**Background**

Firms that maintain solar plants and large roofs wash modules by hand with poles. The work is slow and puts people on wet slopes. They need a remote-controlled robot that drives over solar panels and washes them with water.

**Goals**

- Clean a module 1,134 mm wide in one pass, driving either way, since many rows leave no room to turn round.
- Travel at 0.35 m/s or more, also up a 25 degree slope. Steer there, and stay put with the power off.
- Work for four hours per charge, at 24 V. The charge is renewed on site without tools.
- Obey an operator 100 m away, sense the array's edge before driving over it, and carry a stop button that cuts all motion.
- Take water at 6 bar from a trailing 12 x 8 mm hose that pulls with up to 50 N. Use at most 8 l/min. The hose must not get under the cleaning gear.

**Constraints**

- At most 55 kg, carried by two people.
- At most 1.6 m wide and 1.4 m long, without the hose and whatever guides it.
- Mean pressure on the glass, over the footprint of the running gear, at most 10 kPa. Nothing hard may touch the glass in work.
- Cross 20 mm gaps and 5 mm steps between modules.
- A safety line must catch a fall of 0.3 m, taken as 3 kN.
- Outdoor, wet, 0 to 50 °C, sealed to IP65.
- 300 a year. A middle-priced product: cost matters, but after reliability.
- The maker is a machine builder with sheet-metal, machining, welding and assembly shops. Its usual suppliers cast, forge, extrude, mould plastics and rubber, bend tube, coat, print parts and build electronics.

## Design

**What the slope and the hose ask for**

At the 55 kg limit, a 25 degree slope pulls with 55 x 9.81 x sin 25° = 228 N. The hose adds 50 N, so the drives must give 278 N. The other cases are 50 N at the hose guide, half the weight at each carrying point, and 3 kN on the safety line.

**1. Tracks on the glass**

Four tyres 80 mm wide, each with 25 mm of contact, would press with 540 / (4 x 80 x 25) = 67 kPa. That rules out wheels. Two belts 80 mm wide, with 468 mm between end-wheel axles, give 540 / (2 x 468 x 80) = 7.2 kPa. Three acetal road wheels a side hold each belt down between its end wheels, and carry the robot while an end wheel hangs over a gap. The belts are bought HTD 8M loops with a studded tread, so drive and tread are one piece.

**2. A brush at each end**

One brush cleans only ahead of or behind the tracks, and the robot would have to turn at each row's end. I put a roller at both ends. The heads are the same unit, turned half round. Each roller is two 650 mm brushes, 1,300 mm in all, which leaves 83 mm a side over a 1,134 mm module for steering error.

Rigid heads would lift or dig in at a step, so each swings on two 12 mm pins, 204 mm from its roller. Depth screws let it sink 4.5 degrees, which bends the bristles by 204 x sin 4.5° = 16 mm. It is free to rise. A module 5 mm lower still gets 11 mm of bristle.

**3. Track drives that hold by themselves**

Each drive gives 11 N m rated and 20 N m peak at 55 rpm, on a 55-tooth wheel of 70 mm pitch radius.

- Speed: 55 x 8 mm x 55 / 60 = 0.40 m/s.
- Climbing: 278 / 2 x 0.070 = 9.7 N m a side, against 11.
- Turning on the slope, with a friction coefficient of 0.6: scrubbing adds about 79 N to one track, so (139 + 79) x 0.070 = 15.3 N m, against 20.

A planetary gearbox would waste less power, but needs a brake. A self-locking 50:1 worm holds the robot with the power off. The price is heat: 187 W in and 11 x 5.76 = 63 W out at rated load.

Belt tension must stay off the gearbox. A stainless shaft therefore runs in two 6004 bearings in a turned housing, with an O-ring at the wall and a two-lip seal on a hardened sleeve.

**4. Brush motors inside the beams**

A 165 mm motor at the roller's end would make the two heads 2 x (655 + 5 + 165) = 1,650 mm wide overall, which is too much. The 52 mm motor lies inside a 60 mm square beam behind the roller, and drives it by a 1:1 toothed belt. The robot is then 1,440 mm wide over the case screws.

The motor gives 2.8 N m at 300 rpm, or 43 N at the bristle tips. That load bends the 34.9 x 1.6 mm roller tube by about 0.8 mm, little against 16 mm of bristle. If both rollers push against the travel, they add 86 N to the climb. The total of 364 N is above the tracks' rated 314 N and below their 571 N peak, so the rollers turn opposite ways, each sweeping away from the tracks, and their pushes cancel.

**5. A boom that swings over a raised head**

A hose fixed to the tail gets under a brush on reversing. I carry it on a free-swinging boom, 1,100 mm from swivel to tip. The far corners of the front head lie √(720² + (215 + 540)²) = 1,043 mm from the swivel. A boom of 785 mm would end above the front brush, and the hose could drape over that head. This one, with the rise given below, reaches 1,100 x cos 4° = 1,097 mm. With the rear head parked at 15 degrees, its water elbow stands about 224 mm high. A level boom's underside would be at 218 mm and hit it, so the boom rises by 4 degrees and clears it by about 15 mm.

50 N down at the tip is 55 N m, or 0.73 kN on each of two bearings 75 mm apart. Water passes down the hollow spindle, between O-rings, to two spray bars. Twelve nozzles of 0.4 l/min at 3 bar pass at most 6.8 l/min at 6 bar.

**6. A sealed body that sheds heat through its sides**

A fan would let water in. The welded aluminium tub is closed, with a membrane vent and bonded seals under the screws that pierce it. Four finned heat sinks stand inside the track loops: 4 x 5 x 2 x 88 x 54 mm = 0.19 m2, beside some 0.6 m2 of body. At 10 W/m2K and an estimated mean loss of 70 W, the inside stands about 9 K above the air. A bulkhead parts the battery from the drives. Cover and hatch are plastic, so the receiver can sit under them.

**7. Lifting and catching**

The middle fin of each heat sink is a strut, and two struts carry a folding handle outside the track. Half of 55 kg is 270 N. It acts 130 mm beyond the struts' thick feet, so 35.1 N m, or 14 MPa in two sections of 2.5 x 54 mm, far below the 170 MPa at which 6063-T6 yields. No lifting load enters the running gear. The deck runs out into a tongue with a 22 mm eye. 3 kN over two rims of 14 x 4.76 mm is 23 MPa on average. The peak is estimated at 100 MPa, to be proved by a pull test.

**8. Edge, stop and wiring**

Four ultrasonic sensors look down 370 mm ahead of the track contact. The controller stops the tracks once a sensor has missed the glass for 40 mm of belt travel, counted by the encoders, and so ignores a 20 mm gap at any speed. That leaves 330 mm, or 0.8 s at full speed. The stop button cuts the relays of all four motors and the supply of their gate drivers. Each head has one round cable and one plug, and branches in a potted box under its hood. The front water tube has slack for the hatch to open.

**How 300 a year settles the processes**

- Tub, deck, hoods and plates: 5052 sheet, laser cut and folded. A casting tool for the tub would not pay.
- Beams, spray bars, heat sinks and track wheels: own 6063 extrusions. A die is cheap, and puts screw ports, waterway, fins and spokes in the section.
- Cover and hatch: vacuum-formed 4 mm ASA with 3 degrees of draft.
- Belt cases, caps and sensor arms: injection moulded, 2.2 mm walls, 1.5 degrees of draft.
- Shafts, axles and housings: turned, in stainless or 6061.
- Bought: motors, belts, brushes, bearings, seals, battery, switches, sensors, handles and water fittings.

**Assembly**

1. Weld and coat the tub; screw on the forks.
2. Lower the drive cartridges through the deck, screw them to the side plates, then add the gearmotors.
3. Fit wheels, idlers, belts, outer flanges, carrier bars, heat sinks and handles.
4. Fit switches, board, wiring and battery, then boom bridge, cover and hatch.
5. Fit swivel and boom. The valve goes into its elbow on the bench, as its handle can't swing round over the hub.
6. Build the heads, pin them on, plug in power and water, and set the bristle depth.

**Service**

- Battery and main fuse: open two latches, after pushing the boom aside.
- Brushes: take off the cap and end plate at the idle end and drive out two pins. The brushes slide off over the bearing, and the belt case stays shut.
- A head comes off with two pins, its plug and its water tube.

**Check against the brief**

| Target | Verdict |
|---|---|
| 1,134 mm in one pass, both ways | Met: 1,300 mm |
| 0.35 m/s on 25 degrees | Met for torque if the belts' own drag stays below 1.2 N m a side, to be tested: 0.40 m/s, with the rollers turning opposite ways. Seven nearly empty cells give some 21 V, and so at most 0.40 x 21 / 24 = 0.35 m/s at rated load, and probably a little less, as the loss in the motors' windings doesn't shrink with the voltage: measure the speed there, and raise the pack's cut-off voltage if it falls short; the bigger pack must then make up the charge left unused |
| Grip and steering on wet glass | Missed for turning at 25 degrees: with a friction coefficient of 0.6 a track can push 0.6 x 540 x cos 25° / 2 = 147 N, not the 218 N needed. A constant-pull winch line from above must carry the weight's 228 N, which leaves 25 + 79 = 104 N, but costs an anchor at each row. It must pull through the robot's middle: from the rear eye it would turn a robot standing across the slope with 228 x 0.306 = 70 N m, and the tracks, 434 mm apart, hold only 147 x 0.434 = 64 N m. To be tested: the climb alone needs a friction coefficient of 0.57. The model below has none of the winch line, the bigger pack and the sunshade that this table asks for; all three, and the tests of the hose on its boom, the battery's heat cut-out and the safety line's eye, hold up its release |
| Holds with power off | Worm locks itself; grip to be tested |
| Four hours at 24 V | To be tested: 720 Wh / 180 W = 4.0 h, with no reserve; brushes at rated load shorten it. A bigger pack, sized by the mean power measured at work, must add the reserve; it adds weight and needs a larger bay, as fuse and wires hem in the present one |
| Battery change without tools | Met: boom, latches, hatch and XT90 plug are all worked by hand |
| 100 m control | To be tested on site; receiver rated 200 m |
| Edge sensing | To be tested |
| Stop button | Met: cuts all four motors |
| 6 bar, 8 l/min | Met: 6.8 l/min; the swivel's seals to be tested |
| 50 N hose pull | Met in the boom: at most about 70 MPa, in the spindle's stem; its shoulder is drawn sharp and must get a 0.5 mm radius, which keeps the notch's peak to a little over double that, below the 190 MPa yield of 303 stainless; coupling to be tested |
| Hose clear of brushes | To be tested: the boom's tip passes the far corners of the front head by 1,097 - 1,043 = 54 mm, so the hose hangs down outside both heads; a trial must show whether that is enough, and whether slack hose on the glass stays out of a brush's way |
| 55 kg, two people | To be tested: like machines weigh 48 to 52 kg; weigh the first one |
| 1.6 x 1.4 m | Met: 1.44 x 1.26 m, with both heads right down |
| 10 kPa | Met: 7.2 kPa at 55 kg; the stud tips press harder |
| Nothing hard on the glass, 5 mm steps, 20 mm gaps | Met: the lowest hard parts, the wheel flanges, clear by 8.5 mm, which leaves 3.5 mm over a 5 mm step; 468 mm of belt spans the gap |
| 3 kN line | To be tested |
| IP65 | To be tested |
| 0 to 50 °C | To be tested at mean load in shade: the inside reaches an estimated 50 + 9 = 59 °C, and lithium-ion cells are commonly limited to 60 °C; missed for long climbs at rated load, where the drives lose about 250 W and must slow down; missed too in full sun on a dry robot, where cover and hatch can take up some 100 W and so add an estimated 12 K: a sunshade must be added, and tested. The battery's own thermistor and BMS cut the power when the cells reach 60 °C, to be tested. The winch line takes the rated load off long climbs, and leaves 50 / 2 x 0.070 = 1.8 N m a side |
| Middle price | Not costed: the parts list must be priced for 300 a year before release |

design.py (build123d, millimetres) builds the pieces and their assembly, and ends with product, the parts list, where each made piece names the folder of its shop programs. Its other words: bodies: what moves as one, the first standing still; joins: how the copies of a body hold; joints: a tree, each at 0 in the pose drawn; stops: copies that meet at the end of a range; couples: gears, screws, belts and cables; followers: pushed along until they touch; rolls: how it runs on the floor; cables: drawn only; order: each copy with the way it comes from, and how far; show: about six seconds of the product at work; along: threaded on before the wire is fixed; yearly: how many are made in a year; spec: the ratings, loads, sizes and flows of such a product; drives: what moves each axis; harnesses: wires and cables with their ends, holds and runs, cut to length. Part 1 of 5:

FILE: design.py
"""Tracked solar panel washing robot with two floating roller brushes. The front head lies at -y."""

import math

from build123d import *


YEARLY = 300
X, Y, Z = Vector(1, 0, 0), Vector(0, 1, 0), Vector(0, 0, 1)
ON_BASE = (Align.CENTER, Align.CENTER, Align.MIN)
SIDES = (-1, 1)
EDGE = 0.5  # lead-in chamfer of turned pieces
G18, G14 = 9.728, 13.157  # ISO 228 G1/8 and G1/4
PITCH = {3: 0.5, 4: 0.7, 5: 0.8, 6: 1, 8: 1.25, 16: 1.5, G18: 0.907, G14: 1.337}
CLEAR = {3: 3.4, 4: 4.5, 5: 5.5, 6: 6.6, 8: 9}
CSK_D = 11.2  # head of ISO 10642 M5
PLATE = 4.76
RIVET_HOLE, RIVET_WASHER_T, SCREW_SEAL_T, CLINCH_HOLE = 3.3, 0.5, 1, 6.4
B6000, B6004, B6805, B2202 = (10, 26, 8), (20, 42, 12), (25, 37, 7), (15, 35, 14)  # bearings: bore, outside, width

# Tub
TUB_T, TUB_BEND = 2.28, 2.5
TUB_X, TUB_Y = 162, 278  # outer faces
TUB_IN = TUB_X - PLATE
BELLY, CREASE, DECK_TOP, RAKE = 30, 85, 149, 15
RIM = DECK_TOP - PLATE
BELLY_Y = TUB_Y - (CREASE - BELLY) * math.tan(math.radians(RAKE))
TUB_PATH = [(-TUB_Y, RIM), (-TUB_Y, CREASE), (-BELLY_Y, BELLY), (BELLY_Y, BELLY), (TUB_Y, CREASE), (TUB_Y, RIM)]
FLOOR = BELLY + TUB_T
WELD_LAND = 3
DECK_X, DECK_Y, DECK_R = 168, TUB_Y + WELD_LAND, 5
BATTERY_BAY = (155, -264, -103)  # half width and ends; its edge stands clear of the battery lead and of the main fuse's cap
DRIVE_BAY, BAY_R = (150, -54, 170), 10
WELL_X, WELL_Y = 128, 270  # the drive bay runs on over the axle, so that the drives come straight down
EYE_Y, EYE_D, EYE_RIM = 306, 22, 14  # the deck runs out into a tongue at the rear, with the eye for the safety line
BULKHEAD_Y, BULKHEAD_T, WELD_SNIPE = -100, 1.9, 5  # parts the battery from the drives' warm air
BULKHEAD_HOLE, BULKHEAD_BORE, BULKHEAD_PORTS = 30, 24, ((-128, 58), (136, 120))  # for the battery lead and the front wall's harness
BRIDGE_Y, BRIDGE_L, BRIDGE_W, BRIDGE_T = 221, 296, 94, 6.35
BRIDGE_SCREWS = [(s * 139, BRIDGE_Y + k * 36) for s in SIDES for k in (-1, 0, 1)]
PANEL_HOLE, VENT_HOLE, SOCKET_HOLE = 22.3, 12.3, 20.3
STOP_AT, POWER_AT, VENT_AT, SOCKET_AT = (-58, 116), (0, 108), (-142, 108), (34, 116)  # x and z on the front wall
LATCH_X, LATCH_Z, LATCH_HOLES = 114, 131.5, (11, 36)

# Cover and hatch
LID_X, LID_Y, LID_Z, SKIRT = 167, 280, 152, 6
LID_WALL, LID_R, LID_DRAFT = 4, 5.5, 3
COVER_TOP, HATCH_TOP = 180, 171
COVER_FRONT, HATCH_BACK, STEP_Z = -88, -91.5, 166
STEP_RUN, TAIL_RUN = 12, 16
GASKET_T, GASKET_W = 4.5, 11  # squeezed by a third
BOOM_Y, POST_PITCH = 215, 46
SPACER_D, SPACER_NECK = 15.5, 10
COVER_GAP, COVER_SEAL, POST_GASKET = 2, 2.5, 3
POST_SCREWS = [(i * POST_PITCH / 2, j * POST_PITCH / 2) for i in SIDES for j in SIDES]
COVER_SCREWS = [(s * 120, y) for y in (-64, 240) for s in SIDES]
POST_SPACERS = [(x, BOOM_Y + y) for x, y in POST_SCREWS]
DECK_SPACERS, BRIDGE_SPACERS = COVER_SCREWS[:2], COVER_SCREWS[2:] + POST_SPACERS
LAMP_Y, LAMP_SIZE, LAMP_STUD = 135, (228, 24, 5), 40
LAMP_STUD_L, LAMP_HOLE, LAMP_GASKET, LAMP_Z = 13, 8, 3, COVER_TOP + 2.1
COVER_CLIP, HATCH_CLIP, CLIP_REACH = (36, 95), (0, -248), 12  # where the water tube is held
HINGE_T, HINGE_K, HINGE_LEAF, HINGE_L, HINGE_ROW, HINGE_OPEN = 1.2, 5.4, 20, 240, 16, 100
HINGE_RIVETS, HINGE_BED = (-90, -30, 30, 90), 0.2  # the fixed leaf is bedded in sealant
KEEPER_T, KEEPER_BEND, KEEPER_RIVET = 1.52, 1.55, (8, 10)
KEEPER_W, HOOK_W, KEEPER_NECK = 28, 12, 3
KEEPER_PATH = [(-6.1, 7), (-6.1, 0), (16, 0)]

# Tracks: HTD 8M belts
TRACK_X, TRACK_W, TRACK_PITCH = 217, 80, 8
WHEEL_TEETH, TRACK_TEETH = 55, 172
BELT_BACK, BELT_LAND = 1.55, 0.686
BELT_TOOTH, BELT_TOOTH_R = 3.38, 2.55  # ISO 13050 H8M
GROOVE_DEPTH, GROOVE_R, GROOVE_FLANK, TOOTH_TIP_R = 3.61, 2.63, 7, 0.975  # ISO 13050 H8M
PITCH_R = WHEEL_TEETH * TRACK_PITCH / (2 * math.pi)
AXLE_Y = (TRACK_TEETH - WHEEL_TEETH) * TRACK_PITCH / 4
TREAD_ROWS, TREAD_BASE, TREAD_H, TREAD_GROOVE, STUD_D = TRACK_TEETH // 2, 4.4, 8.4, 3, (12, 10)
STUD_ROWS = ((-30, -10, 10, 30), (-20, 0, 20))
AXLE_Z = PITCH_R + BELT_BACK + TREAD_H
WHEEL_W, WHEEL_R = TRACK_W + 2, PITCH_R - BELT_LAND
WHEEL_BLANK, TEETH_W, DRUM_D = 141, 18, 131.3
WHEEL_IN, WHEEL_OUT = TRACK_X - WHEEL_W / 2, TRACK_X + WHEEL_W / 2
RIM_BORE, SPOKES, SPOKE_T, PORT_R, PORT_BOSS = 126, 6, 3, 59.5, 9.4
DRIVE_HUB, IDLER_HUB = (15, 29), (39, 49)  # as extruded: bore, outside
FLANGE_D, FLANGE_BORE, FLANGE_T = 143, 37, 1.52
DRAIN_D, DRAIN_R = 6, 60
WHEEL_SEAT, GEAR_SEAT, KEY, KEY_L, KEY_DEPTH = 17, 14, 5, 25, 3  # DIN 6885
SHAFT_IN, GEAR_FACE, GEAR_W, SPIGOT_H, GEAR_PCD = 70, 112, 60, 3, 60
HOUSING_D, PILOT_D, PILOT_OUT, CARTRIDGE_PCD, SEAL_D, SEAL_W = 68.5, 46, 169, 58, 35, 7
SLEEVE_D, SLEEVE_FACE, SLEEVE_LEAD, SLEEVE_END = 25, 23.5, 2.5, 3  # the seal's hard track, and the wheel's shoulder
BEARINGS_X = (GEAR_FACE + SPIGOT_H + 0.3, 146)
SLOT_W, SLACKEN, TIGHTEN = 14.2, 10, 5  # tensioner
IDLER_LAND, IDLER_FOOT, IDLER_SEAL_GAP = 46, 56, 1.2
BLOCK_T, BLOCK_L, BLOCK_H = 12.7, 28, 25.4
LUG_Y, LUG_W, LUG_H, LUG_PITCH, JACK_L = -190, 15.875, 36, 22, 45
ROAD_Y, ROAD_D, ROAD_FLANGE, ROAD_RIM, ROAD_BORE = (-112, 0, 112), 54, 63, 3, 22
ROAD_Z = TREAD_H + BELT_BACK + BELT_LAND + BELT_TOOTH + ROAD_D / 2
ROAD_IN, ROAD_OUT = WHEEL_IN - ROAD_RIM, WHEEL_OUT + ROAD_RIM
SHIM_T, WASHER_T = 2, 4
CARRIER_X, CARRIER_L, CARRIER_H = ROAD_OUT + SHIM_T + 0.5, 410, 24

# Two heat sinks stand on each side plate, inside the track's loop, and carry a folding handle outside it
SINK_REACH, SINK_H, SINK_Z, SINK_BASE = 92, 54, 84, 3.5
FINS, FIN_PITCH, FIN_REACH, FIN_ROOT, FIN_TIP = 5, 17, 88, 1.8, 1.4  # upright and wide apart, so that wash water and grit run through
STRUT_Y, STRUT_T, STRUT_BOSS, STRUT_FOOT, STRUT_HEAD = FINS * FIN_PITCH / 2, 2.5, 9.5, 17, 15  # the middle fin is the handle's strut
SINK_ROWS, HANDLE_ROWS = (8, 46), (14, 34)  # screws, from the lower edge
HANDLE_PLATE, HANDLE_T, HANDLE_OFF, HANDLE_PIVOT = (124, 56), 1.5, 9, 47
KNUCKLE_Y, KNUCKLE_W, KNUCKLE_WALL = 34, 12, 2.5
HANDLE_W, HANDLE_REACH, HANDLE_ROD, HANDLE_GRIP, HANDLE_OPEN = 112, 46, 8, (14, 92), 90

# Heads: sizes along y count outward from the robot's middle
BRUSH_L, BRUSH_D, BRUSH_CORE, BRUSH_ROWS = 650, 130, 50, 10
HEAD_X = BRUSH_L + 5  # inner face of the end plates
BEAM, BEAM_WALL, BEAM_Y, BEAM_Z, BEAM_PORT = 60, 2.2, 395, 70, 24.5
BEAM_RAIL = (26, 4.2)  # tapped land under the top wall: width, thickness
BEAM_BACK, BEAM_TOP = BEAM_Y - BEAM / 2, BEAM_Z + BEAM / 2
BEAM_PORTS = [(i * BEAM_PORT, j * BEAM_PORT) for i in SIDES for j in SIDES]
BELT_CENTRES = 110
MOTOR_Z = BEAM_Z - 1  # midway between the land and the bottom wall
ROLLER_Z = BRUSH_D / 2
BELT_SLOPE = math.degrees(math.asin((MOTOR_Z - ROLLER_Z) / BELT_CENTRES))
ROLLER_Y = BEAM_Y + BELT_CENTRES * math.cos(math.radians(BELT_SLOPE))
HOOD_T, HOOD_BEND, HOOD_TOP, HOOD_X = 1.21, 1.5, 140, HEAD_X - 0.5
LEDGE = BEAM_TOP + HOOD_T
HOOD_PATH = [(367, LEDGE), (392, LEDGE), (425, HOOD_TOP), (561, HOOD_TOP)]
HOOD_SLOPE = math.atan2(HOOD_TOP - LEDGE, HOOD_PATH[2][0] - HOOD_PATH[1][0])
LEDGE_ROW, BAR_ROW = 379, 529
ARM_X, ARM_W, ARM_H, ARM_SCREW = 252, 46, 12, 13  # sensor arms
HOOD_SCREWS = [s * x for s in SIDES for x in (100, 440, 625)]
ARM_SCREWS = [s * ARM_X + i * ARM_SCREW for s in SIDES for i in SIDES]
POD_END, POD_L, POD_Z = 622, 36, 98
MOULD_WALL, MOULD_DRAFT, BOSS_D = 2.2, 1.5, 9
BRACKET_T, BRACKET_BEND, BRACKET_W, SENSOR_Y, SENSOR_HOLE = 2.28, 2.5, 37, 18.5, 18.5
BRACKET_PATH = [(-66, HOOD_TOP), (0, HOOD_TOP), (0, POD_Z + 1), (32, POD_Z + 1)]
LEAD_HOLE, LEAD_BORE, LEAD_UP = 20, 16, 25  # the sensors' plugs pass these holes in the hood's slope
MOTOR_LEAD, MOTOR_HOLE, MOTOR_CABLE = (-450, 407), 12.5, 6.1  # the motor's round cable leaves the beam through a sealing grommet
BEAM_DRAIN, BEAM_DRAINS, DRAIN_ROW = 8, (ARM_X, 560, HEAD_X - 8), 14  # in two rows beside the motor and at the very ends, so that the beam empties on any slope
LOOM_Y, LOOM_TIES, MOUNT_HOLE = 411, (-378, -85, 60, 205), 4.8  # the harness lies on the beam, under the hood's slope
LOOM_X, LOOM_TURN, LOOM_NOTCH = -150, 45, (-156, 54, 18)  # its clip, and the hood's notch: middle, width, reach up the slope
HEAD_CABLE, SPLICE_BOX, SPLICE_AT = 8, (30, 20, 15), (-215, 417)  # one round cable runs from the plug's gland, and branches in resin
BAR_Y, BAR_FACE, BAR_BORE, BAR_PORT, NOZZLE_DIP = 551, 8, 8.8, (-12, 4.25), 30
BAR_Z = HOOD_TOP - HOOD_T - BAR_FACE
NOZZLES = [s * x for s in SIDES for x in (120, 365, 540)]
CASE_Y, CASE_Z, CASE_L, CASE_H, CASE_CORNER = 450, 67.5, 180, 74, 15
CASE_KNEE, CASE_RISE = -30, 10  # the lower edge rises toward the roller, and so clears the glass at the head's down stop
CASE_RIM, CASE_RIM_H = 1.5, 2.2  # a plastic bumper that stands proud of the end plate
CASE_DEPTH, CAP_DEPTH, CASE_PILLAR, CAP_PILLAR = 56, 15.5, 50, 10
CASE_GASKET, CASE_SQUEEZED = 3, 2.1
PILLARS = [(s * 18, s * 25.5) for s in SIDES]
MOTOR_D, MOTOR_L, MOTOR_PCD, MOTOR_PILOT, MOTOR_SLIDE = 52, 165, 40, 22, 2.4
CUP_PILOT, CUP_FLANGE, CUP_WAIST, CUP_FLANGE_T, CUP_PCD = 41, 61, 43, 4, 51  # roller bearing housing with an oval flange
TUBE_D, TUBE_WALL, BRUSH_BORE = 34.925, 1.6, 35.2  # a brush slides over the bearing
CORE_SHORT = 3  # each plastic core ends short of the roller's middle, and so has room to grow in the heat; its last tufts lean over the gap
PLUG_L, PLUG_HOLLOW, BOND_LINE = 50, (28, 31), 0.1
ROLLER_PIN, ROLLER_PIN_L, PIN_IN = 6, 45, 12  # ISO 8752; it passes through brush, tube and journal
PULLEY_SEAT, PULLEY_KEY, PULLEY_KEY_L, PULLEY_KEY_DEPTH, PULLEY_KEY_AT, BELT_PLANE = 12, 4, 20, 2.5, 33, 29

# Float linkage
PIVOT_Y, PIVOT_Z, PIVOT_D, BUSH_D = 301, 58, 12, 14
FLOAT_DOWN, FLOAT_PARK, FLOAT_UP = 10, 15, 16
FLOAT_SET = 4.5  # the depth screws are set to shorten the bristles by 16 on the glass
FORK_X, FORK_W, FORK_H, FORK_GAP, FORK_LOW, FORK_FLOOR, FORK_NOSE = 128, 44.45, 41.275, 18.9, -24, -18, 47
FORK_ROOT = TUB_Y - (CREASE - PIVOT_Z) * math.tan(math.radians(RAKE)) + PLATE / math.cos(math.radians(RAKE)) - PIVOT_Y
DOUBLER_W = 46
FORK_SCREWS = [(s * 15.8, up) for s in SIDES for up in (-14, 10)]  # across, and up the raked wall
LINK_T, LINK_R, LINK_L, LINK_TOP, LINK_FOOT, LINK_SCREW = 15.88, 13, BEAM_BACK - PIVOT_Y, 19, 14, 13
DEPTH_AT, PARK_R, PARK_ANGLE, PARK_HOLE, ACCESS_D = 39, 28, 9, 8.2, 12
DEPTH_L = 45

# Hose boom
BOOM_Z, BOOM_ANGLE, BOOM_REACH = 234, -41.5, 1100  # the tip passes the far corners of the front head
BOOM_RISE, HUB_SEAT = 4, 13
BOOM_SQ, BOOM_WALL, BOOM_FROM, BOOM_TO, HOSE_SLOT = 31.75, 1.4, 25, 880, (268, 76, 15)
HUB_SQ, HUB_TAIL, HUB_NOSE, HUB_CLAMP, HUB_SCREW, HUB_SLIT = 28.575, 32, 115, 19, 95, 2
TIP_D, TIP_WALL, TIP_PLUG, COUPLING_L = 15.875, 2.1, 44, 52
HOSE_D, HOSE_BORE, HOSE_DIP = 12, 8, 16
POST_FOOT, POST_SEAT, POST_FLAT_FROM, POST_TOP = 94.5, COVER_TOP + COVER_GAP, 192, 216
POST_FLANGE, POST_FLANGE_T, POST_D, POST_FLAT, POST_LEG = 82, 5, 46, 21, 44
PORT_Z, WEEP_Z, RING_Z, SPINDLE_TOP = 202, 189.25, (185, 193.5, 211), 254  # the lowest ring turns a leak out through the weep hole
SWIVEL_BEARINGS = (98, 173)
SEAL_BORE, RELIEF_D, RAMP = 25, 26, 1.4  # the O-rings enter each land of the bore over a 20 degree ramp

# Electrics
BATTERY, BATTERY_Y, BATTERY_STEP = (240, 90, 121), -159, (44, 36)
TRAY_T, TRAY_BEND, TRAY_H, TRAY_PLAY, TRAY_TABS = 2.28, 2.5, 40, 1, (200, 60)
BOARD_SIDES, BOARD_ENDS, BOARD_T, BOARD_Y, BOARD_LIFT, BOARD_MARGIN = (-140, 110), (-52, 62), 1.6, 2, 15, 5
BOARD_Z = FLOOR + BOARD_LIFT
BOARD_HOLES = [(x, y - s * BOARD_MARGIN) for x in (BOARD_SIDES[0] + BOARD_MARGIN, 0, BOARD_SIDES[1] - BOARD_MARGIN) for s, y in zip(SIDES, BOARD_ENDS)]
RECEIVER_AT = (-40, -66)
FUSE_AT, FUSE_BODY, FUSE_CAP, FUSE_SCREWS, FUSE_LEADS = (-137, 94), (22, 44, 26), (18, 38, 22), (6, 20), (15, 31)  # the main fuse, on the bulkhead beside the battery
TIES = {  # cable tie mounts: foot, the way they stand, the way the bundle runs
    "front": ((TUB_IN, -185, 122), -X, Y), "middle": ((TUB_IN, -135, 122), -X, Y), "fan": ((95, -68, RIM), -Z, -X), "battery": ((-TUB_IN, -163, 122), X, -Z),
    "encoder": ((0, -65, RIM), -Z, X), "power": ((-65, -65, RIM), -Z, -X), "rear": ((-20, 168, FLOOR), Z, -Y), "floor": ((0, 108, FLOOR), Z, -Y),
    "return": ((-136, -142, FLOOR), Z, Y),
}


def at(x, y, z, up=Z, across=None):
    """A place whose z points along up and whose x points along across."""
    return Plane((x, y, z), x_dir=across, z_dir=up).location


def polar(r, degrees):
    return r * math.cos(math.radians(degrees)), r * math.sin(math.radians(degrees))


def ring_of(pcd, count, start=0):
    return [polar(pcd / 2, start + k * 360 / count) for k in range(count)]


def outline(points, radii=(), plane=Plane.XY):
    """A sketch of a polygon; radii: (corner, radius)."""
    if sum(a[0] * b[1] - a[1] * b[0] for a, b in zip(points, points[1:] + points[:1])) < 0:
        points = points[::-1]
    with BuildSketch(plane) as sketch:
        Polygon(*points, align=None)
        for corner, radius in radii:
            fillet(sketch.vertices().sort_by_distance((*corner, 0))[0], radius)
    return sketch.sketch


def beside(path, gap):
    """The polyline that runs gap to the left of path."""
    ways = [(Vector(b) - Vector(a)).normalized() for a, b in zip(path, path[1:])]
    lefts = [Vector(-w.Y, w.X) for w in ways]
    pairs = zip(path, lefts[:1] + lefts, lefts + lefts[-1:])
    return [tuple(Vector(p) + (m + n) * (gap / (1 + m.dot(n))))[:2] for p, m, n in pairs]


def bent(path, thickness, radius):
    """The section in y and z of bent sheet that lies to the left of path."""
    other, radii = beside(path, thickness), []
    for a, b, c, twin in zip(path, path[1:], path[2:], other[1:]):
        left = (Vector(b) - Vector(a)).cross(Vector(c) - Vector(b)).Z > 0
        radii += [(b, radius + thickness * left), (twin, radius + thickness * (not left))]
    return outline(path + other[::-1], radii, Plane.YZ)


def contour(start, steps, inside=False, edge=EDGE):
    """Radius and z along a turned skin; steps: (diameter, z at which it ends). Each outer corner is chamfered."""
    points, way = [], 1 if inside else -1
    for k, (d, end) in enumerate(steps):
        first, last = (not 0 <= n < len(steps) or way * (steps[n][0] - d) > 2 * edge for n in (k - 1, k + 1))
        points += [(d / 2 + way * edge, start), (d / 2, start + edge)] if first else [(d / 2, start)]
        points += [(d / 2, end - edge), (d / 2 + way * edge, end)] if last else [(d / 2, end)]
        start = end
    return points


def half_section(outside, inside=None):
    inside = inside or [(0, outside[0][1]), (0, outside[-1][1])]
    return outline(outside + inside[::-1], plane=Plane.XZ)


def band(bore, outside, z0, z1):
    return outline([(bore / 2, z0), (outside / 2, z0), (outside / 2, z1), (bore / 2, z1)], plane=Plane.XZ)


def hole(place, along, d, depth, **more):
    return {"at": list(place), "along": list(along), "d": d, "depth": depth, **more}


def tapped(place, along, size, depth, drilled=None):
    return hole(place, along, round(size - PITCH[size], 1), drilled or depth + 3 * PITCH[size], tap=size, tap_depth=depth, pitch=PITCH[size])


def drill(holes):
    """Drills, reams, taps and countersinks the part that is being built."""
    for h in holes:
        r, depth = h["d"] / 2, h["depth"]
        wall = [(h.get("ream", h["d"]) / 2, z) for z in (0, depth)]
        if "tap" in h:
            wall = [(h["tap"] / 2, 0), (h["tap"] / 2, h["tap_depth"]), (r, h["tap_depth"]), (r, depth)]
        if "countersink" in h:
            wall[:1] = [(h["countersink"] / 2, 0), (wall[0][0], h["countersink"] / 2 - wall[0][0])]
        section = outline([(0, 0), *wall, (0, depth + 0.6 * r)], plane=Plane.XZ)
        add(Solid.revolve(section.face(), 360, Axis.Z).moved(at(*h["at"], h["along"])), mode=Mode.SUBTRACT)


def circles(places, d):
    """Cuts round holes from the sketch that is being drawn."""
    with Locations(*places):
        Circle(d / 2, mode=Mode.SUBTRACT)


# ---------------------------------------------------------------- Tub

HEADS = [Rot(0, 0, 180), Location()]  # front, rear; a head is drawn at +y
RAKED_UP, RAKED_OUT = Vector(0, *polar(1, 90 - RAKE)), Vector(0, *polar(1, -RAKE))


def on_rake(x, up):
    """A point on the outside of the raked wall."""
    return Vector(x, PIVOT_Y + FORK_ROOT, PIVOT_Z) + RAKED_UP * up - RAKED_OUT * PLATE


def tub_holes():
    holes = [hole((x, -TUB_Y, z), Y, d, TUB_T) for (x, z), d in ((STOP_AT, PANEL_HOLE), (POWER_AT, PANEL_HOLE), (VENT_AT, VENT_HOLE))]
    holes += [hole((s * LATCH_X, -TUB_Y, LATCH_Z - down), Y, 4.1, TUB_T) for s in SIDES for down in LATCH_HOLES]
    holes += [hole((x, BOARD_Y + y, BELLY), Z, 3, TUB_T) for x, y in BOARD_HOLES]  # clinch studs
    for turn in (0, 180):
        holes.append(hole(Vector(SOCKET_AT[0], -TUB_Y, SOCKET_AT[1]).rotate(Axis.Z, turn), Y.rotate(Axis.Z, turn), SOCKET_HOLE, TUB_T))
        holes += [hole(on_rake(s * FORK_X + x, up).rotate(Axis.Z, turn), -RAKED_OUT.rotate(Axis.Z, turn), CLEAR[5], TUB_T) for s in SIDES for x, up in FORK_SCREWS]
    return holes


def make_tub():
    with BuildPart() as tub:
        extrude(bent(TUB_PATH, TUB_T, TUB_BEND), TUB_IN, both=True)
        drill(tub_holes())
    return tub.part


def make_fork_doubler():  # leads a head's weight into the side plates
    with BuildPart() as doubler:
        with BuildSketch():
            with Locations((0, sum(up for _, up in FORK_SCREWS) / len(FORK_SCREWS))):
                Rectangle(2 * TUB_IN, DOUBLER_W)
            circles([(s * FORK_X + x, up) for s in SIDES for x, up in FORK_SCREWS], CLEAR[5])
        extrude(amount=PLATE)
    return doubler.part


def side_plate_sketch(bore=PILOT_D):
    edge = beside(TUB_PATH, -WELD_LAND)
    with BuildSketch() as sketch:
        add(outline(edge, [(p, 8) for p in edge[1:-1]]))
        circles([(AXLE_Y, AXLE_Z)], bore)
        circles([(AXLE_Y + y, AXLE_Z + z) for y, z in ring_of(GEAR_PCD, 4, 45) + ring_of(CARTRIDGE_PCD, 2)], CLEAR[5])
        circles([(LUG_Y, AXLE_Z + s * LUG_PITCH / 2) for s in SIDES], CLEAR[5])
        circles([(y, ROAD_Z) for y in ROAD_Y], CLEAR[6])
        circles([(s * STRUT_Y, SINK_Z + z) for s in SIDES for z in SINK_ROWS], CLEAR[5])
        with Locations((-AXLE_Y + (SLACKEN - TIGHTEN) / 2, AXLE_Z)):
            SlotCenterToCenter(SLACKEN + TIGHTEN, SLOT_W, mode=Mode.SUBTRACT)
    return sketch.sketch


def make_side_plate():
    with BuildPart() as plate:
        extrude(side_plate_sketch(), PLATE)
        chamfer([e for e in plate.edges().filter_by(GeomType.CIRCLE) if math.isclose(e.radius, PILOT_D / 2)], EDGE)
    return plate.part


def make_deck():
    nose, run = EYE_D / 2 + EYE_RIM, EYE_Y - DECK_Y
    flank = math.atan2(run, DECK_X) + math.asin(nose / math.hypot(run, DECK_X))  # the tongue spreads the line's pull to both side plates
    corners, tip = [(-DECK_X, DECK_Y), (-DECK_X, -DECK_Y), (DECK_X, -DECK_Y), (DECK_X, DECK_Y)], (0, DECK_Y + DECK_X * math.tan(flank))
    with BuildPart() as deck:
        with BuildSketch():
            add(outline(corners + [tip], [(p, DECK_R) for p in corners] + [(tip, nose)]))
            circles([(0, EYE_Y)], EYE_D)
            for x, y0, y1 in (BATTERY_BAY, DRIVE_BAY):
                with Locations((0, (y0 + y1) / 2)):
                    RectangleRounded(2 * x, y1 - y0, BAY_R, mode=Mode.SUBTRACT)
            RectangleRounded(2 * WELL_X, WELL_Y, BAY_R, align=(Align.CENTER, Align.MIN), mode=Mode.SUBTRACT)
            circles(DECK_SPACERS + BRIDGE_SCREWS, CLINCH_HOLE)
        extrude(amount=PLATE)
    return deck.part


def make_bulkhead():
    with BuildPart() as bulkhead:
        with BuildSketch() as blank:
            with Locations((0, (FLOOR + RIM) / 2)):
                Rectangle(2 * TUB_IN, RIM - FLOOR)
            chamfer(blank.vertices(), WELD_SNIPE)
            circles(BULKHEAD_PORTS, BULKHEAD_HOLE)
            circles([(FUSE_AT[0], FUSE_AT[1] + z) for z in FUSE_SCREWS], CLEAR[4])
        extrude(amount=BULKHEAD_T)
    return bulkhead.part


def make_boom_bridge():
    with BuildPart() as bridge:
        with BuildSketch():
            with Locations((0, BRIDGE_Y)):
                RectangleRounded(BRIDGE_L, BRIDGE_W, DECK_R)
            circles([(0, BOOM_Y)], POST_LEG + 0.6)
            circles(BRIDGE_SPACERS, CLINCH_HOLE)
            circles(BRIDGE_SCREWS, CLEAR[5])
        extrude(amount=BRIDGE_T)
    return bridge.part


def tray_path(size):
    half = size / 2 + TRAY_PLAY + TRAY_T
    return [(-half, TRAY_H), (-half, 0), (half, 0), (half, TRAY_H)]


def make_battery_tray():
    with BuildPart() as tray:
        extrude(bent(tray_path(BATTERY[1]), TRAY_T, TRAY_BEND), TRAY_TABS[0] / 2, both=True)
        extrude(Rot(0, 0, 90) * bent(tray_path(BATTERY[0]), TRAY_T, TRAY_BEND), TRAY_TABS[1] / 2, both=True)
    return tray.part


def make_deck_gasket():
    with BuildPart() as gasket:
        with BuildSketch():
            RectangleRounded(2 * DECK_X, 2 * DECK_Y, DECK_R)
            for y0, y1 in ((GASKET_W - DECK_Y, HATCH_BACK - 9), (COVER_FRONT + 9, DECK_Y - GASKET_W)):
                with Locations((0, (y0 + y1) / 2)):
                    RectangleRounded(2 * (DECK_X - GASKET_W), y1 - y0, DECK_R, mode=Mode.SUBTRACT)
        extrude(amount=GASKET_T)
    return gasket.part


# ---------------------------------------------------------------- Cover and hatch

LEAN = math.tan(math.radians(LID_DRAFT))
SHOULDER, SKIRT_X, SKIRT_Y = LID_Z + SKIRT, LID_X - SKIRT * LEAN, LID_Y - SKIRT * LEAN
STEP_Y = COVER_FRONT + (STEP_Z - LID_Z) * LEAN
COVER_PATH = [(COVER_FRONT, LID_Z), (STEP_Y, STEP_Z), (STEP_Y + STEP_RUN, COVER_TOP), (SKIRT_Y - TAIL_RUN, COVER_TOP), (SKIRT_Y, SHOULDER), (LID_Y, LID_Z)]
HATCH_PATH = [(-LID_Y, LID_Z), (-SKIRT_Y, SHOULDER), (HATCH_TOP - SHOULDER - SKIRT_Y, HATCH_TOP), (HATCH_BACK - (HATCH_TOP - LID_Z) * LEAN, HATCH_TOP), (HATCH_BACK, LID_Z)]
HINGE_Z = HATCH_TOP + HINGE_K / 2
HINGE_Y = COVER_FRONT + (HINGE_Z - LID_Z) * LEAN + (HINGE_K / 2 - HINGE_T) / math.cos(math.radians(LID_DRAFT)) - HINGE_BED
STEP_IN, STEP_UP = Vector(0, *polar(1, -LID_DRAFT)), Vector(0, *polar(1, 90 - LID_DRAFT))
STEP_RIVETS = [Vector(x, HINGE_Y, HINGE_Z) - STEP_UP * HINGE_ROW - STEP_IN * (HINGE_K / 2 - HINGE_T) for x in HINGE_RIVETS]
KEEPERS = [Pos(s * LATCH_X, -SKIRT_Y, SHOULDER) * Rot(45, 0, 0) for s in SIDES]
KEEPER_RIVETS = [k * Pos(s * KEEPER_RIVET[0], KEEPER_RIVET[1]) for k in KEEPERS for s in SIDES]


def lid_body(path, inset=0.0, below=0.0):
    """The bevelled body of a lid, inset from its skin, and run on below its rim."""
    top = max(z for _, z in path)
    half = [(LID_X, LID_Z), (SKIRT_X, SHOULDER), (SKIRT_X - (top - SHOULDER), top)]
    with BuildPart() as body:
        for points, plane, mode in ((path, Plane.YZ, Mode.ADD), ([(-x, z) for x, z in half] + half[::-1], Plane.XZ, Mode.INTERSECT)):
            points = beside(points, -inset)
            for end, way in ((0, -1), (-1, 1)):
                points[end] = (points[end][0] + way * (points[end][1] - LID_Z + below) * LEAN, LID_Z - below)
            extrude(outline(points, plane=plane), 2 * LID_Y, both=True, mode=mode)
        fillet([e for e in body.edges() if e.bounding_box().max.Z > LID_Z + 1], LID_R - inset)
    return body.part


def cover_holes():
    tops = [(p, SPACER_NECK + 2) for p in COVER_SCREWS] + [(p, SPACER_NECK + 1) for p in POST_SPACERS] + [((0, BOOM_Y), POST_LEG + 2), ((0, LAMP_Y), LAMP_HOLE)]
    tops += [(p, CLEAR[4]) for p in ((-LAMP_STUD, LAMP_Y), (LAMP_STUD, LAMP_Y), (COVER_CLIP[0] + CLIP_REACH, COVER_CLIP[1]))]
    return [hole((*p, COVER_TOP), -Z, d, LID_WALL + 1) for p, d in tops] + [hole(p, STEP_IN, RIVET_HOLE, LID_WALL + 1) for p in STEP_RIVETS]


def hatch_holes():
    holes = [hole((x, HINGE_Y - HINGE_ROW, HATCH_TOP), -Z, RIVET_HOLE, LID_WALL + 1) for x in HINGE_RIVETS]
    holes += [hole(p.position, -Plane(p).z_dir, RIVET_HOLE, LID_WALL + 1) for p in KEEPER_RIVETS]
    return holes + [hole((HATCH_CLIP[0] + CLIP_REACH, HATCH_CLIP[1], HATCH_TOP), -Z, CLEAR[4], LID_WALL + 1)]


def make_cover():
    with BuildPart() as cover:
        add(lid_body(COVER_PATH))
        add(lid_body(COVER_PATH, LID_WALL, 1), mode=Mode.SUBTRACT)
        drill(cover_holes())
    return cover.part


def make_hatch():
    with BuildPart() as hatch:
        add(lid_body(HATCH_PATH))
        add(lid_body(HATCH_PATH, LID_WALL, 1), mode=Mode.SUBTRACT)
        drill(hatch_holes())
    return hatch.part


def spacer_outside(foot):
    return contour(0, [(SPACER_D, COVER_TOP - LID_WALL - foot), (SPACER_NECK, POST_SEAT - foot)], edge=0.2)


def make_cover_spacer(foot=DECK_TOP):
    return make_round(spacer_outside(foot), CLEAR[5])


def make_bridge_spacer():
    return make_cover_spacer(DECK_TOP + BRIDGE_T)


def make_post_gasket():
    with BuildPart() as gasket:
        with BuildSketch():
            Circle(POST_FLANGE / 2)
            circles([(0, 0)], POST_LEG)
            circles(POST_SCREWS, SPACER_NECK)
        extrude(amount=POST_GASKET)
    return gasket.part


def make_latch_keeper():
    with BuildPart() as keeper:
        extrude(bent(KEEPER_PATH, KEEPER_T, KEEPER_BEND), HOOK_W / 2, both=True)
        with BuildSketch():
            with Locations((0, (KEEPER_NECK + KEEPER_PATH[-1][0]) / 2)):
                RectangleRounded(KEEPER_W, KEEPER_PATH[-1][0] - KEEPER_NECK, 2)
        extrude(amount=KEEPER_T)
        with Locations(*[(s * KEEPER_RIVET[0], KEEPER_RIVET[1], KEEPER_T) for s in SIDES]):
            Hole(RIVET_HOLE / 2)
    return keeper.part


# ---------------------------------------------------------------- Tracks

HOUSING_OUTSIDE = contour(0, [(HOUSING_D, TUB_IN - GEAR_FACE), (PILOT_D - 0.2, PILOT_OUT - GEAR_FACE)])
SEAL_X = BEARINGS_X[1] + B6004[2]
HOUSING_INSIDE = contour(0, [(B6004[1], SEAL_X - GEAR_FACE), (SEAL_D, SEAL_X + SEAL_W + 1 - GEAR_FACE), (SLEEVE_D + 1, PILOT_OUT - GEAR_FACE)], inside=True)
HOUSING_GROOVE = (43.6, TUB_IN + 1.4 - GEAR_FACE, 2)  # diameter, from, width: O-ring 43 x 1.5
HOUSING_HOLES = [hole((*p, 0), Z, CLEAR[5], TUB_IN - GEAR_FACE + 1) for p in ring_of(GEAR_PCD, 4, 45)]
HOUSING_HOLES += [tapped((*p, TUB_IN - GEAR_FACE), -Z, 5, 12) for p in ring_of(CARTRIDGE_PCD, 2)]


def make_drive_housing():
    d, z, width = HOUSING_GROOVE
    with BuildPart() as housing:
        revolve(half_section(HOUSING_OUTSIDE, HOUSING_INSIDE))
        revolve(band(d, PILOT_D + 1, z, z + width), mode=Mode.SUBTRACT)
        drill(HOUSING_HOLES)
    return housing.part


SHAFT_L, SHAFT_STEP = WHEEL_OUT - 1 - SHAFT_IN, WHEEL_IN - SLEEVE_END - 1
SHAFT_OUTSIDE = contour(0, [(GEAR_SEAT, GEAR_FACE + SPIGOT_H - SHAFT_IN), (B6004[0], BEARINGS_X[0] + B6004[2] - SHAFT_IN), (24.5, BEARINGS_X[1] - SHAFT_IN), (B6004[0], SHAFT_STEP - SHAFT_IN), (WHEEL_SEAT, SHAFT_L)])
SHAFT_SEATS = [(B6004[0], a - SHAFT_IN, b - SHAFT_IN) for a, b in ((GEAR_FACE + SPIGOT_H, BEARINGS_X[0] + B6004[2]), (BEARINGS_X[1], SHAFT_STEP))]  # ground to k5
SHAFT_KEYS = (20, TRACK_X - SHAFT_IN)
SHAFT_HOLE = tapped((0, 0, SHAFT_L), -Z, 8, 18)


def make_drive_shaft():
    with BuildPart() as shaft:
        revolve(half_section(SHAFT_OUTSIDE))
        for z, seat in zip(SHAFT_KEYS, (GEAR_SEAT, WHEEL_SEAT)):
            with BuildSketch(Plane((seat / 2 - KEY_DEPTH, 0, z), x_dir=Z, z_dir=X)):
                SlotOverall(KEY_L + 0.2, KEY)
            extrude(amount=KEY_DEPTH, mode=Mode.SUBTRACT)
        drill([SHAFT_HOLE])
    return shaft.part


SLEEVE_L, SLEEVE_BORE = WHEEL_IN - SEAL_X, B6004[0] + 0.05
SLEEVE_OUTSIDE = [(SLEEVE_D / 2 - EDGE, 0), (SLEEVE_D / 2, EDGE), (SLEEVE_D / 2, SLEEVE_L - SLEEVE_LEAD), (SLEEVE_FACE / 2, SLEEVE_L)]
SLEEVE_INSIDE = contour(0, [(SLEEVE_BORE, SLEEVE_L - SLEEVE_END), (WHEEL_SEAT + 0.3, SLEEVE_L)], inside=True, edge=0.3)


def make_seal_sleeve():  # the wheel's bolt clamps it to the outer bearing, and retaining compound seals its bore
    with BuildPart() as sleeve:
        revolve(half_section(SLEEVE_OUTSIDE, SLEEVE_INSIDE))
    return sleeve.part


def wheel_teeth():
    """The toothed rim; a groove lies on +x."""
    apex = WHEEL_R - GROOVE_DEPTH + GROOVE_R - GROOVE_R / math.sin(math.radians(GROOVE_FLANK))
    run, half = polar(WHEEL_R + 1 - apex, GROOVE_FLANK)
    groove = outline([(apex, 0), (apex + run, -half), (apex + run, half)], [((apex, 0), GROOVE_R)])
    with BuildSketch() as teeth:
        Circle(WHEEL_R)
        with PolarLocations(0, WHEEL_TEETH):
            add(groove, mode=Mode.SUBTRACT)
        fillet([v for v in teeth.vertices() if math.hypot(v.X, v.Y) > WHEEL_R - 0.01], TOOTH_TIP_R)
    return teeth.sketch


WHEEL_PORTS = ring_of(2 * PORT_R, 3)
WHEEL_HOLES = [tapped((*p, z), way, 4, 10.5) for p in WHEEL_PORTS for z, way in ((0, Z), (WHEEL_W, -Z))]


def wheel_section(hub):
    """The extrusion that track wheels are sawn from."""
    with BuildSketch() as voids:
        Circle(RIM_BORE / 2)
        Circle(hub[1] / 2, mode=Mode.SUBTRACT)
        with PolarLocations(RIM_BORE / 4, SPOKES):
            Rectangle(RIM_BORE / 2 + 2, SPOKE_T, mode=Mode.SUBTRACT)
        circles(WHEEL_PORTS, PORT_BOSS)
        fillet(voids.vertices(), 1.5)
    with BuildSketch() as section:
        Circle(WHEEL_BLANK / 2)
        add(voids.sketch, mode=Mode.SUBTRACT)
        circles([(0, 0)], hub[0])
        circles(WHEEL_PORTS, WHEEL_HOLES[0]["d"])
    return section.sketch


KEYWAY_TO = WHEEL_SEAT / 2 + KEY - KEY_DEPTH + 0.3
DRIVE_BORE = contour(0, [(WHEEL_SEAT + 0.03, WHEEL_W)], inside=True)
IDLER_BORE = contour(0, [(B6004[1] - 0.03, WHEEL_W)], inside=True)  # R7, still tight at 50 C; the bearings have C3 clearance


def toothed_wheel(hub, bore):
    with BuildPart() as wheel:
        extrude(wheel_section(hub) & wheel_teeth(), WHEEL_W)
        revolve(band(DRUM_D, WHEEL_BLANK, TEETH_W, WHEEL_W - TEETH_W), mode=Mode.SUBTRACT)
        revolve(half_section(bore), mode=Mode.SUBTRACT)
        drill(WHEEL_HOLES)
    return wheel.part


def make_drive_wheel():
    with BuildPart() as wheel:
        add(toothed_wheel(DRIVE_HUB, DRIVE_BORE))
        Box(KEYWAY_TO, KEY, WHEEL_W, align=(Align.MIN, Align.CENTER, Align.MIN), mode=Mode.SUBTRACT)
    return wheel.part


def make_idler_wheel():
    return toothed_wheel(IDLER_HUB, IDLER_BORE)


def make_wheel_flange():
    with BuildPart() as flange:
        with BuildSketch():
            Circle(FLANGE_D / 2)
            circles([(0, 0)], FLANGE_BORE)
            circles(WHEEL_PORTS, CLEAR[4])
            circles(ring_of(2 * DRAIN_R, SPOKES, 180 / SPOKES), DRAIN_D)
        extrude(amount=FLANGE_T)
    return flange.part


IDLER_OUTSIDE = contour(-4, [(SLOT_W - 0.4, 0), (IDLER_LAND, IDLER_SEAL_GAP), (IDLER_FOOT, 6), (26, WHEEL_IN + 0.3 - TUB_X), (B6004[0] - 0.01, WHEEL_OUT - 1.3 - TUB_X)])
IDLER_HOLES = [tapped((0, 0, IDLER_OUTSIDE[end][1]), way, 8, 19) for end, way in ((0, Z), (-1, -Z))]
IDLER_SPACER = (25.4, 2.4, WHEEL_W - 2 * B6004[2] - 0.6)  # tube, wall, length


def make_idler_axle():
    with BuildPart() as axle:
        revolve(half_section(IDLER_OUTSIDE))
        drill(IDLER_HOLES)
    return axle.part


def make_tube(d, wall, length):
    with BuildPart() as tube:
        revolve(band(d - 2 * wall, d, 0, length))
    return tube.part


def make_idler_spacer():
    return make_tube(*IDLER_SPACER)


BLOCK_HOLES = [hole((0, 0, BLOCK_T), -Z, CLEAR[8], BLOCK_T + 1)]
LUG_HOLES = [tapped((0, s * LUG_PITCH / 2, 0), Z, 5, BLOCK_T + 2) for s in SIDES] + [tapped((LUG_W / 2, 0, BLOCK_T / 2), -X, 6, LUG_W + 2)]


def make_tension_block():
    with BuildPart() as block:
        Box(BLOCK_L, BLOCK_H, BLOCK_T, align=ON_BASE)
        drill(BLOCK_HOLES)
    return block.part


def make_jack_lug():
    with BuildPart() as lug:
        Box(LUG_W, LUG_H, BLOCK_T, align=ON_BASE)
        drill(LUG_HOLES)
    return lug.part


ROAD_W = ROAD_OUT - ROAD_IN
ROAD_OUTSIDE = contour(0, [(ROAD_FLANGE, ROAD_W)])
ROAD_SEAT = B6000[1] - 0.09  # still tight at 50 C
ROAD_INSIDE = contour(0, [(ROAD_SEAT, B6000[2]), (ROAD_BORE, ROAD_W - B6000[2]), (ROAD_SEAT, ROAD_W)], inside=True)
ROAD_AXLE = contour(0, [(18.5, 8), (14, ROAD_IN - TUB_X), (B6000[0] - 0.01, CARRIER_X - TUB_X)])
ROAD_AXLE_HOLES = [tapped((0, 0, 0), Z, 6, 12), tapped((0, 0, CARRIER_X - TUB_X), -Z, 5, 9)]


def make_road_wheel():
    with BuildPart() as wheel:
        revolve(half_section(ROAD_OUTSIDE, ROAD_INSIDE))
        revolve(band(ROAD_D, ROAD_FLANGE + 1, ROAD_RIM, ROAD_W - ROAD_RIM), mode=Mode.SUBTRACT)
    return wheel.part


def make_road_axle():
    with BuildPart() as axle:
        revolve(half_section(ROAD_AXLE))
        drill(ROAD_AXLE_HOLES)
    return axle.part


CARRIER_HOLES = [hole((y, 0, PLATE), -Z, CLEAR[5], PLATE + 1, countersink=CSK_D) for y in ROAD_Y]


def make_carrier_bar():
    with BuildPart() as bar:
        with BuildSketch():
            SlotOverall(CARRIER_L, CARRIER_H)
        extrude(amount=PLATE)
        drill(CARRIER_HOLES)
    return bar.part


def heat_sink_section():
    """x counts outward from the side plate."""
    fin = outline([(0, -FIN_ROOT / 2), (FIN_REACH, -FIN_TIP / 2), (FIN_REACH, FIN_TIP / 2), (0, FIN_ROOT / 2)])
    with BuildSketch() as section:
        Rectangle(SINK_BASE, (FINS - 1) * FIN_PITCH + STRUT_BOSS, align=(Align.MIN, Align.CENTER))
        with GridLocations(0, FIN_PITCH, 1, FINS):
            add(fin)
        for start, length, width in ((0, SINK_REACH, STRUT_T), (0, STRUT_FOOT, STRUT_BOSS), (SINK_REACH - STRUT_HEAD, STRUT_HEAD, STRUT_BOSS)):
            with Locations((start, 0)):
                Rectangle(length, width, align=(Align.MIN, Align.CENTER))
        tips = section.vertices().filter_by_position(Axis.X, FIN_REACH - 1, FIN_REACH + 1)
        fillet([v for v in section.vertices() if v not in tips], 1.5)
        fillet(section.vertices().filter_by_position(Axis.X, FIN_REACH - 1, FIN_REACH + 1), 0.5)
    return section.sketch


SINK_HOLES = [tapped((0, 0, z), X, 5, 12) for z in SINK_ROWS]
HANDLE_HOLES = [tapped((SINK_REACH, 0, z), -X, 5, 10) for z in HANDLE_ROWS]


def make_heat_sink():  # bedded on the side plate in heat paste
    with BuildPart() as sink:
        extrude(heat_sink_section(), SINK_H)
        drill(SINK_HOLES + HANDLE_HOLES)
    return sink.part


def on_track(s, height):
    """y and z from the middle of the loop, and the outward angle, s along the pitch line from the middle of the lower run."""
    arc = math.pi * PITCH_R
    half, s = divmod((s + AXLE_Y) % (TRACK_TEETH * TRACK_PITCH), 2 * AXLE_Y + arc)
    angle = math.degrees(max(s - 2 * AXLE_Y, 0) / PITCH_R) - 90 + 180 * half
    y, z = polar(PITCH_R + height, angle)
    return y + min(s - AXLE_Y, AXLE_Y) * (-1 if half else 1), z, angle


def round_track(count, height, start=0.0):
    """Evenly spaced places round the loop, with x pointing outward."""
    spots = (on_track((k + start) * TRACK_TEETH * TRACK_PITCH / count, height) for k in range(count))
    return [Pos(y, z) * Rot(0, 0, angle) for y, z, angle in spots]


def make_track_belt():
    """Bought. The studded tread is vulcanised to the corded belt, and grooved across so that it bends."""
    rows = round_track(TREAD_ROWS, BELT_BACK + TREAD_BASE - EDGE, 0.5)
    with BuildPart() as belt:
        with BuildSketch(Plane.XY.offset(-TRACK_W / 2)):
            SlotCenterToCenter(2 * AXLE_Y, 2 * (PITCH_R + BELT_BACK + TREAD_BASE))
            SlotCenterToCenter(2 * AXLE_Y, 2 * WHEEL_R, mode=Mode.SUBTRACT)
            with Locations(*round_track(TRACK_TEETH, -BELT_LAND)):
                SlotOverall(2 * BELT_TOOTH, 2 * BELT_TOOTH_R)
            with Locations(*round_track(TREAD_ROWS, BELT_BACK + TREAD_BASE)):
                SlotOverall(2 * TREAD_GROOVE, TREAD_GROOVE, mode=Mode.SUBTRACT)
        extrude(amount=TRACK_W)
        with Locations(*[row * at(0, 0, x, X) for k, row in enumerate(rows) for x in STUD_ROWS[k % 2]]):
            Cone(STUD_D[0] / 2, STUD_D[1] / 2, TREAD_H - TREAD_BASE + EDGE, align=ON_BASE)
    return belt.part


# ---------------------------------------------------------------- Float linkage

PARK_AT = polar(PARK_R, PARK_ANGLE)
CHEEK = (FORK_W - FORK_GAP) / 2
FORK_HOLES = [hole((FORK_W / 2, 0, 0), -X, PIVOT_D - 0.2, FORK_W + 3, ream=PIVOT_D + 0.1, countersink=PIVOT_D + 1.1)]
FORK_HOLES += [tapped((-FORK_W / 2, *PARK_AT), X, 16, CHEEK + 3)]
FORK_HOLES += [tapped(Vector(x, FORK_ROOT, 0) + RAKED_UP * up, RAKED_OUT, 5, 9.2, 11) for x, up in FORK_SCREWS]


def make_fork():
    high = FORK_LOW + FORK_H
    rake = math.tan(math.radians(RAKE))
    with BuildPart() as fork:
        extrude(outline([(FORK_ROOT + FORK_LOW * rake, FORK_LOW), (FORK_NOSE, FORK_LOW), (FORK_NOSE, high), (FORK_ROOT + high * rake, high)], plane=Plane.YZ), FORK_W / 2, both=True)
        with Locations((0, 0, FORK_FLOOR)):
            Box(FORK_GAP, 4 * FORK_NOSE, FORK_H, align=ON_BASE, mode=Mode.SUBTRACT)
        drill(FORK_HOLES)
    return fork.part


LINK_MID, LINK_CORNER = BEAM_Z - PIVOT_Z, 2
LINK_PARK = polar(PARK_R, PARK_ANGLE - FLOAT_PARK)

LINK_HOLES = [tapped((LINK_L, LINK_MID - LINK_SCREW, LINK_T / 2), -X, 6, 12, 14.5), tapped((LINK_L, LINK_MID + LINK_SCREW, LINK_T / 2), -X, 6, LINK_FOOT + 2, LINK_FOOT + 4)]
LINK_REST = Vector(FORK_NOSE, FORK_FLOOR).rotate(Axis.Z, FLOAT_DOWN)  # lies on the fork's nose when the head is right down
LINK_TAPER = (LINK_REST.Y + LINK_R) / LINK_REST.X
DEPTH_MOUTH = (DEPTH_AT, (DEPTH_AT - 3) * LINK_TAPER - LINK_R, LINK_T / 2)
LINK_HOLES += [hole((DEPTH_AT, LINK_TOP, LINK_T / 2), -Y, CLEAR[6], 15), tapped(DEPTH_MOUTH, Y, 6, 17)]


def link_sketch():
    top, neck = LINK_MID + LINK_SCREW + 9, LINK_L - LINK_FOOT
    cos, sin = polar(1, FLOAT_UP)
    heel = (-FORK_FLOOR - LINK_CORNER - (LINK_R - LINK_CORNER) * cos) / sin + LINK_CORNER  # meets the fork's floor when the head is up
    corners = [(0, -LINK_R), (LINK_L, LINK_L * LINK_TAPER - LINK_R), (LINK_L, top), (neck, top), (neck, LINK_TOP), (-heel, LINK_TOP), (-heel, -LINK_R)]
    return outline(corners, list(zip(corners, [50] + [LINK_CORNER] * 3 + [5, 20, LINK_CORNER])))


def make_head_arm():
    with BuildPart() as arm:
        extrude(link_sketch(), LINK_T)
        with Locations(at(0, 0, LINK_T), at(0, 0, 0, -Z)):
            CounterSinkHole(BUSH_D / 2, BUSH_D / 2 + 0.3, counter_sink_angle=90)
        with Locations((*LINK_PARK, LINK_T)):
            Hole(PARK_HOLE / 2)
        drill(LINK_HOLES)
    return arm.part


# ---------------------------------------------------------------- Heads

def beam_section():
    with BuildSketch() as room:
        Rectangle(BEAM - 2 * BEAM_WALL, BEAM - 2 * BEAM_WALL)
        with Locations(*[(y + math.copysign(2, y), z + math.copysign(2, z)) for y, z in BEAM_PORTS]):
            RectangleRounded(12.6, 12.6, 4.3, mode=Mode.SUBTRACT)
        with Locations((-BEAM_RAIL[0] / 2, BEAM / 2)):
            RectangleRounded(BEAM_RAIL[0], 2 * BEAM_RAIL[1], 2, mode=Mode.SUBTRACT)
    with BuildSketch() as section:
        RectangleRounded(BEAM, BEAM, 3)
        add(room.sketch, mode=Mode.SUBTRACT)
        circles(BEAM_PORTS, 4.2)
    return section.sketch


LOOM_CLIP = Pos(LOOM_X, LEDGE_ROW, BEAM_TOP) * Rot(0, 0, LOOM_TURN)


def beam_holes():
    top, through, rail = BEAM / 2, BEAM_WALL + 1.5, BEAM_RAIL[1]
    holes = [tapped((s * HEAD_X, *p), X * -s, 5, 13) for s in SIDES for p in BEAM_PORTS]
    holes += [tapped((x, LEDGE_ROW - BEAM_Y, top), -Z, 4, rail + 1.5) for x in HOOD_SCREWS + ARM_SCREWS]
    holes += [hole((x, y - BEAM_Y, top), -Z, d, through) for x, y, d in [(*MOTOR_LEAD, MOTOR_HOLE)] + [(x, LOOM_Y, MOUNT_HOLE) for x in LOOM_TIES]]
    holes += [tapped((LOOM_CLIP * Pos(CLIP_REACH, 0)).position - (0, BEAM_Y, BEAM_Z), -Z, 4, rail + 1.5)]
    holes += [hole((s * x, i * DRAIN_ROW, -top), Z, BEAM_DRAIN, through) for s in SIDES for x in BEAM_DRAINS for i in SIDES]
    for x, z in ((s * FORK_X, i * LINK_SCREW) for s in SIDES for i in SIDES):
        holes += [hole((x, -top, z), Y, CLEAR[6], through), hole((x, top, z), -Y, ACCESS_D, through)]
    return holes


def make_beam():
    with BuildPart() as beam:
        extrude(Plane.YZ * beam_section(), HEAD_X, both=True)
        drill(beam_holes())
    return beam.part


PLATE_SINKS = [(BEAM_Y + y, BEAM_Z + z) for y, z in BEAM_PORTS]
PLATE_TAPS = [(ROLLER_Y + y, ROLLER_Z + z) for y, z in ring_of(CUP_PCD, 2)] + [(CASE_Y + y, CASE_Z + z) for y, z in PILLARS]
CASE_END, CASE_SIDE = CASE_L / 2, CASE_H / 2
CASE_EDGE = [
    (CASE_KNEE, -CASE_SIDE), (CASE_END - CASE_CORNER, CASE_RISE - CASE_SIDE), (CASE_END, CASE_RISE + CASE_CORNER - CASE_SIDE), (CASE_END, CASE_SIDE - CASE_CORNER), (CASE_END - CASE_CORNER, CASE_SIDE),
    (CASE_CORNER - CASE_END, CASE_SIDE), (-CASE_END, CASE_SIDE - CASE_CORNER), (-CASE_END, CASE_CORNER - CASE_SIDE), (CASE_CORNER - CASE_END, -CASE_SIDE),
]
BAR_SCREW = (BAR_Y + BAR_PORT[0], BAR_Z + BAR_PORT[1])
MOTOR_SCREWS = [(BEAM_Y + y, MOTOR_Z + z) for y, z in ring_of(MOTOR_PCD, 4, 45)]
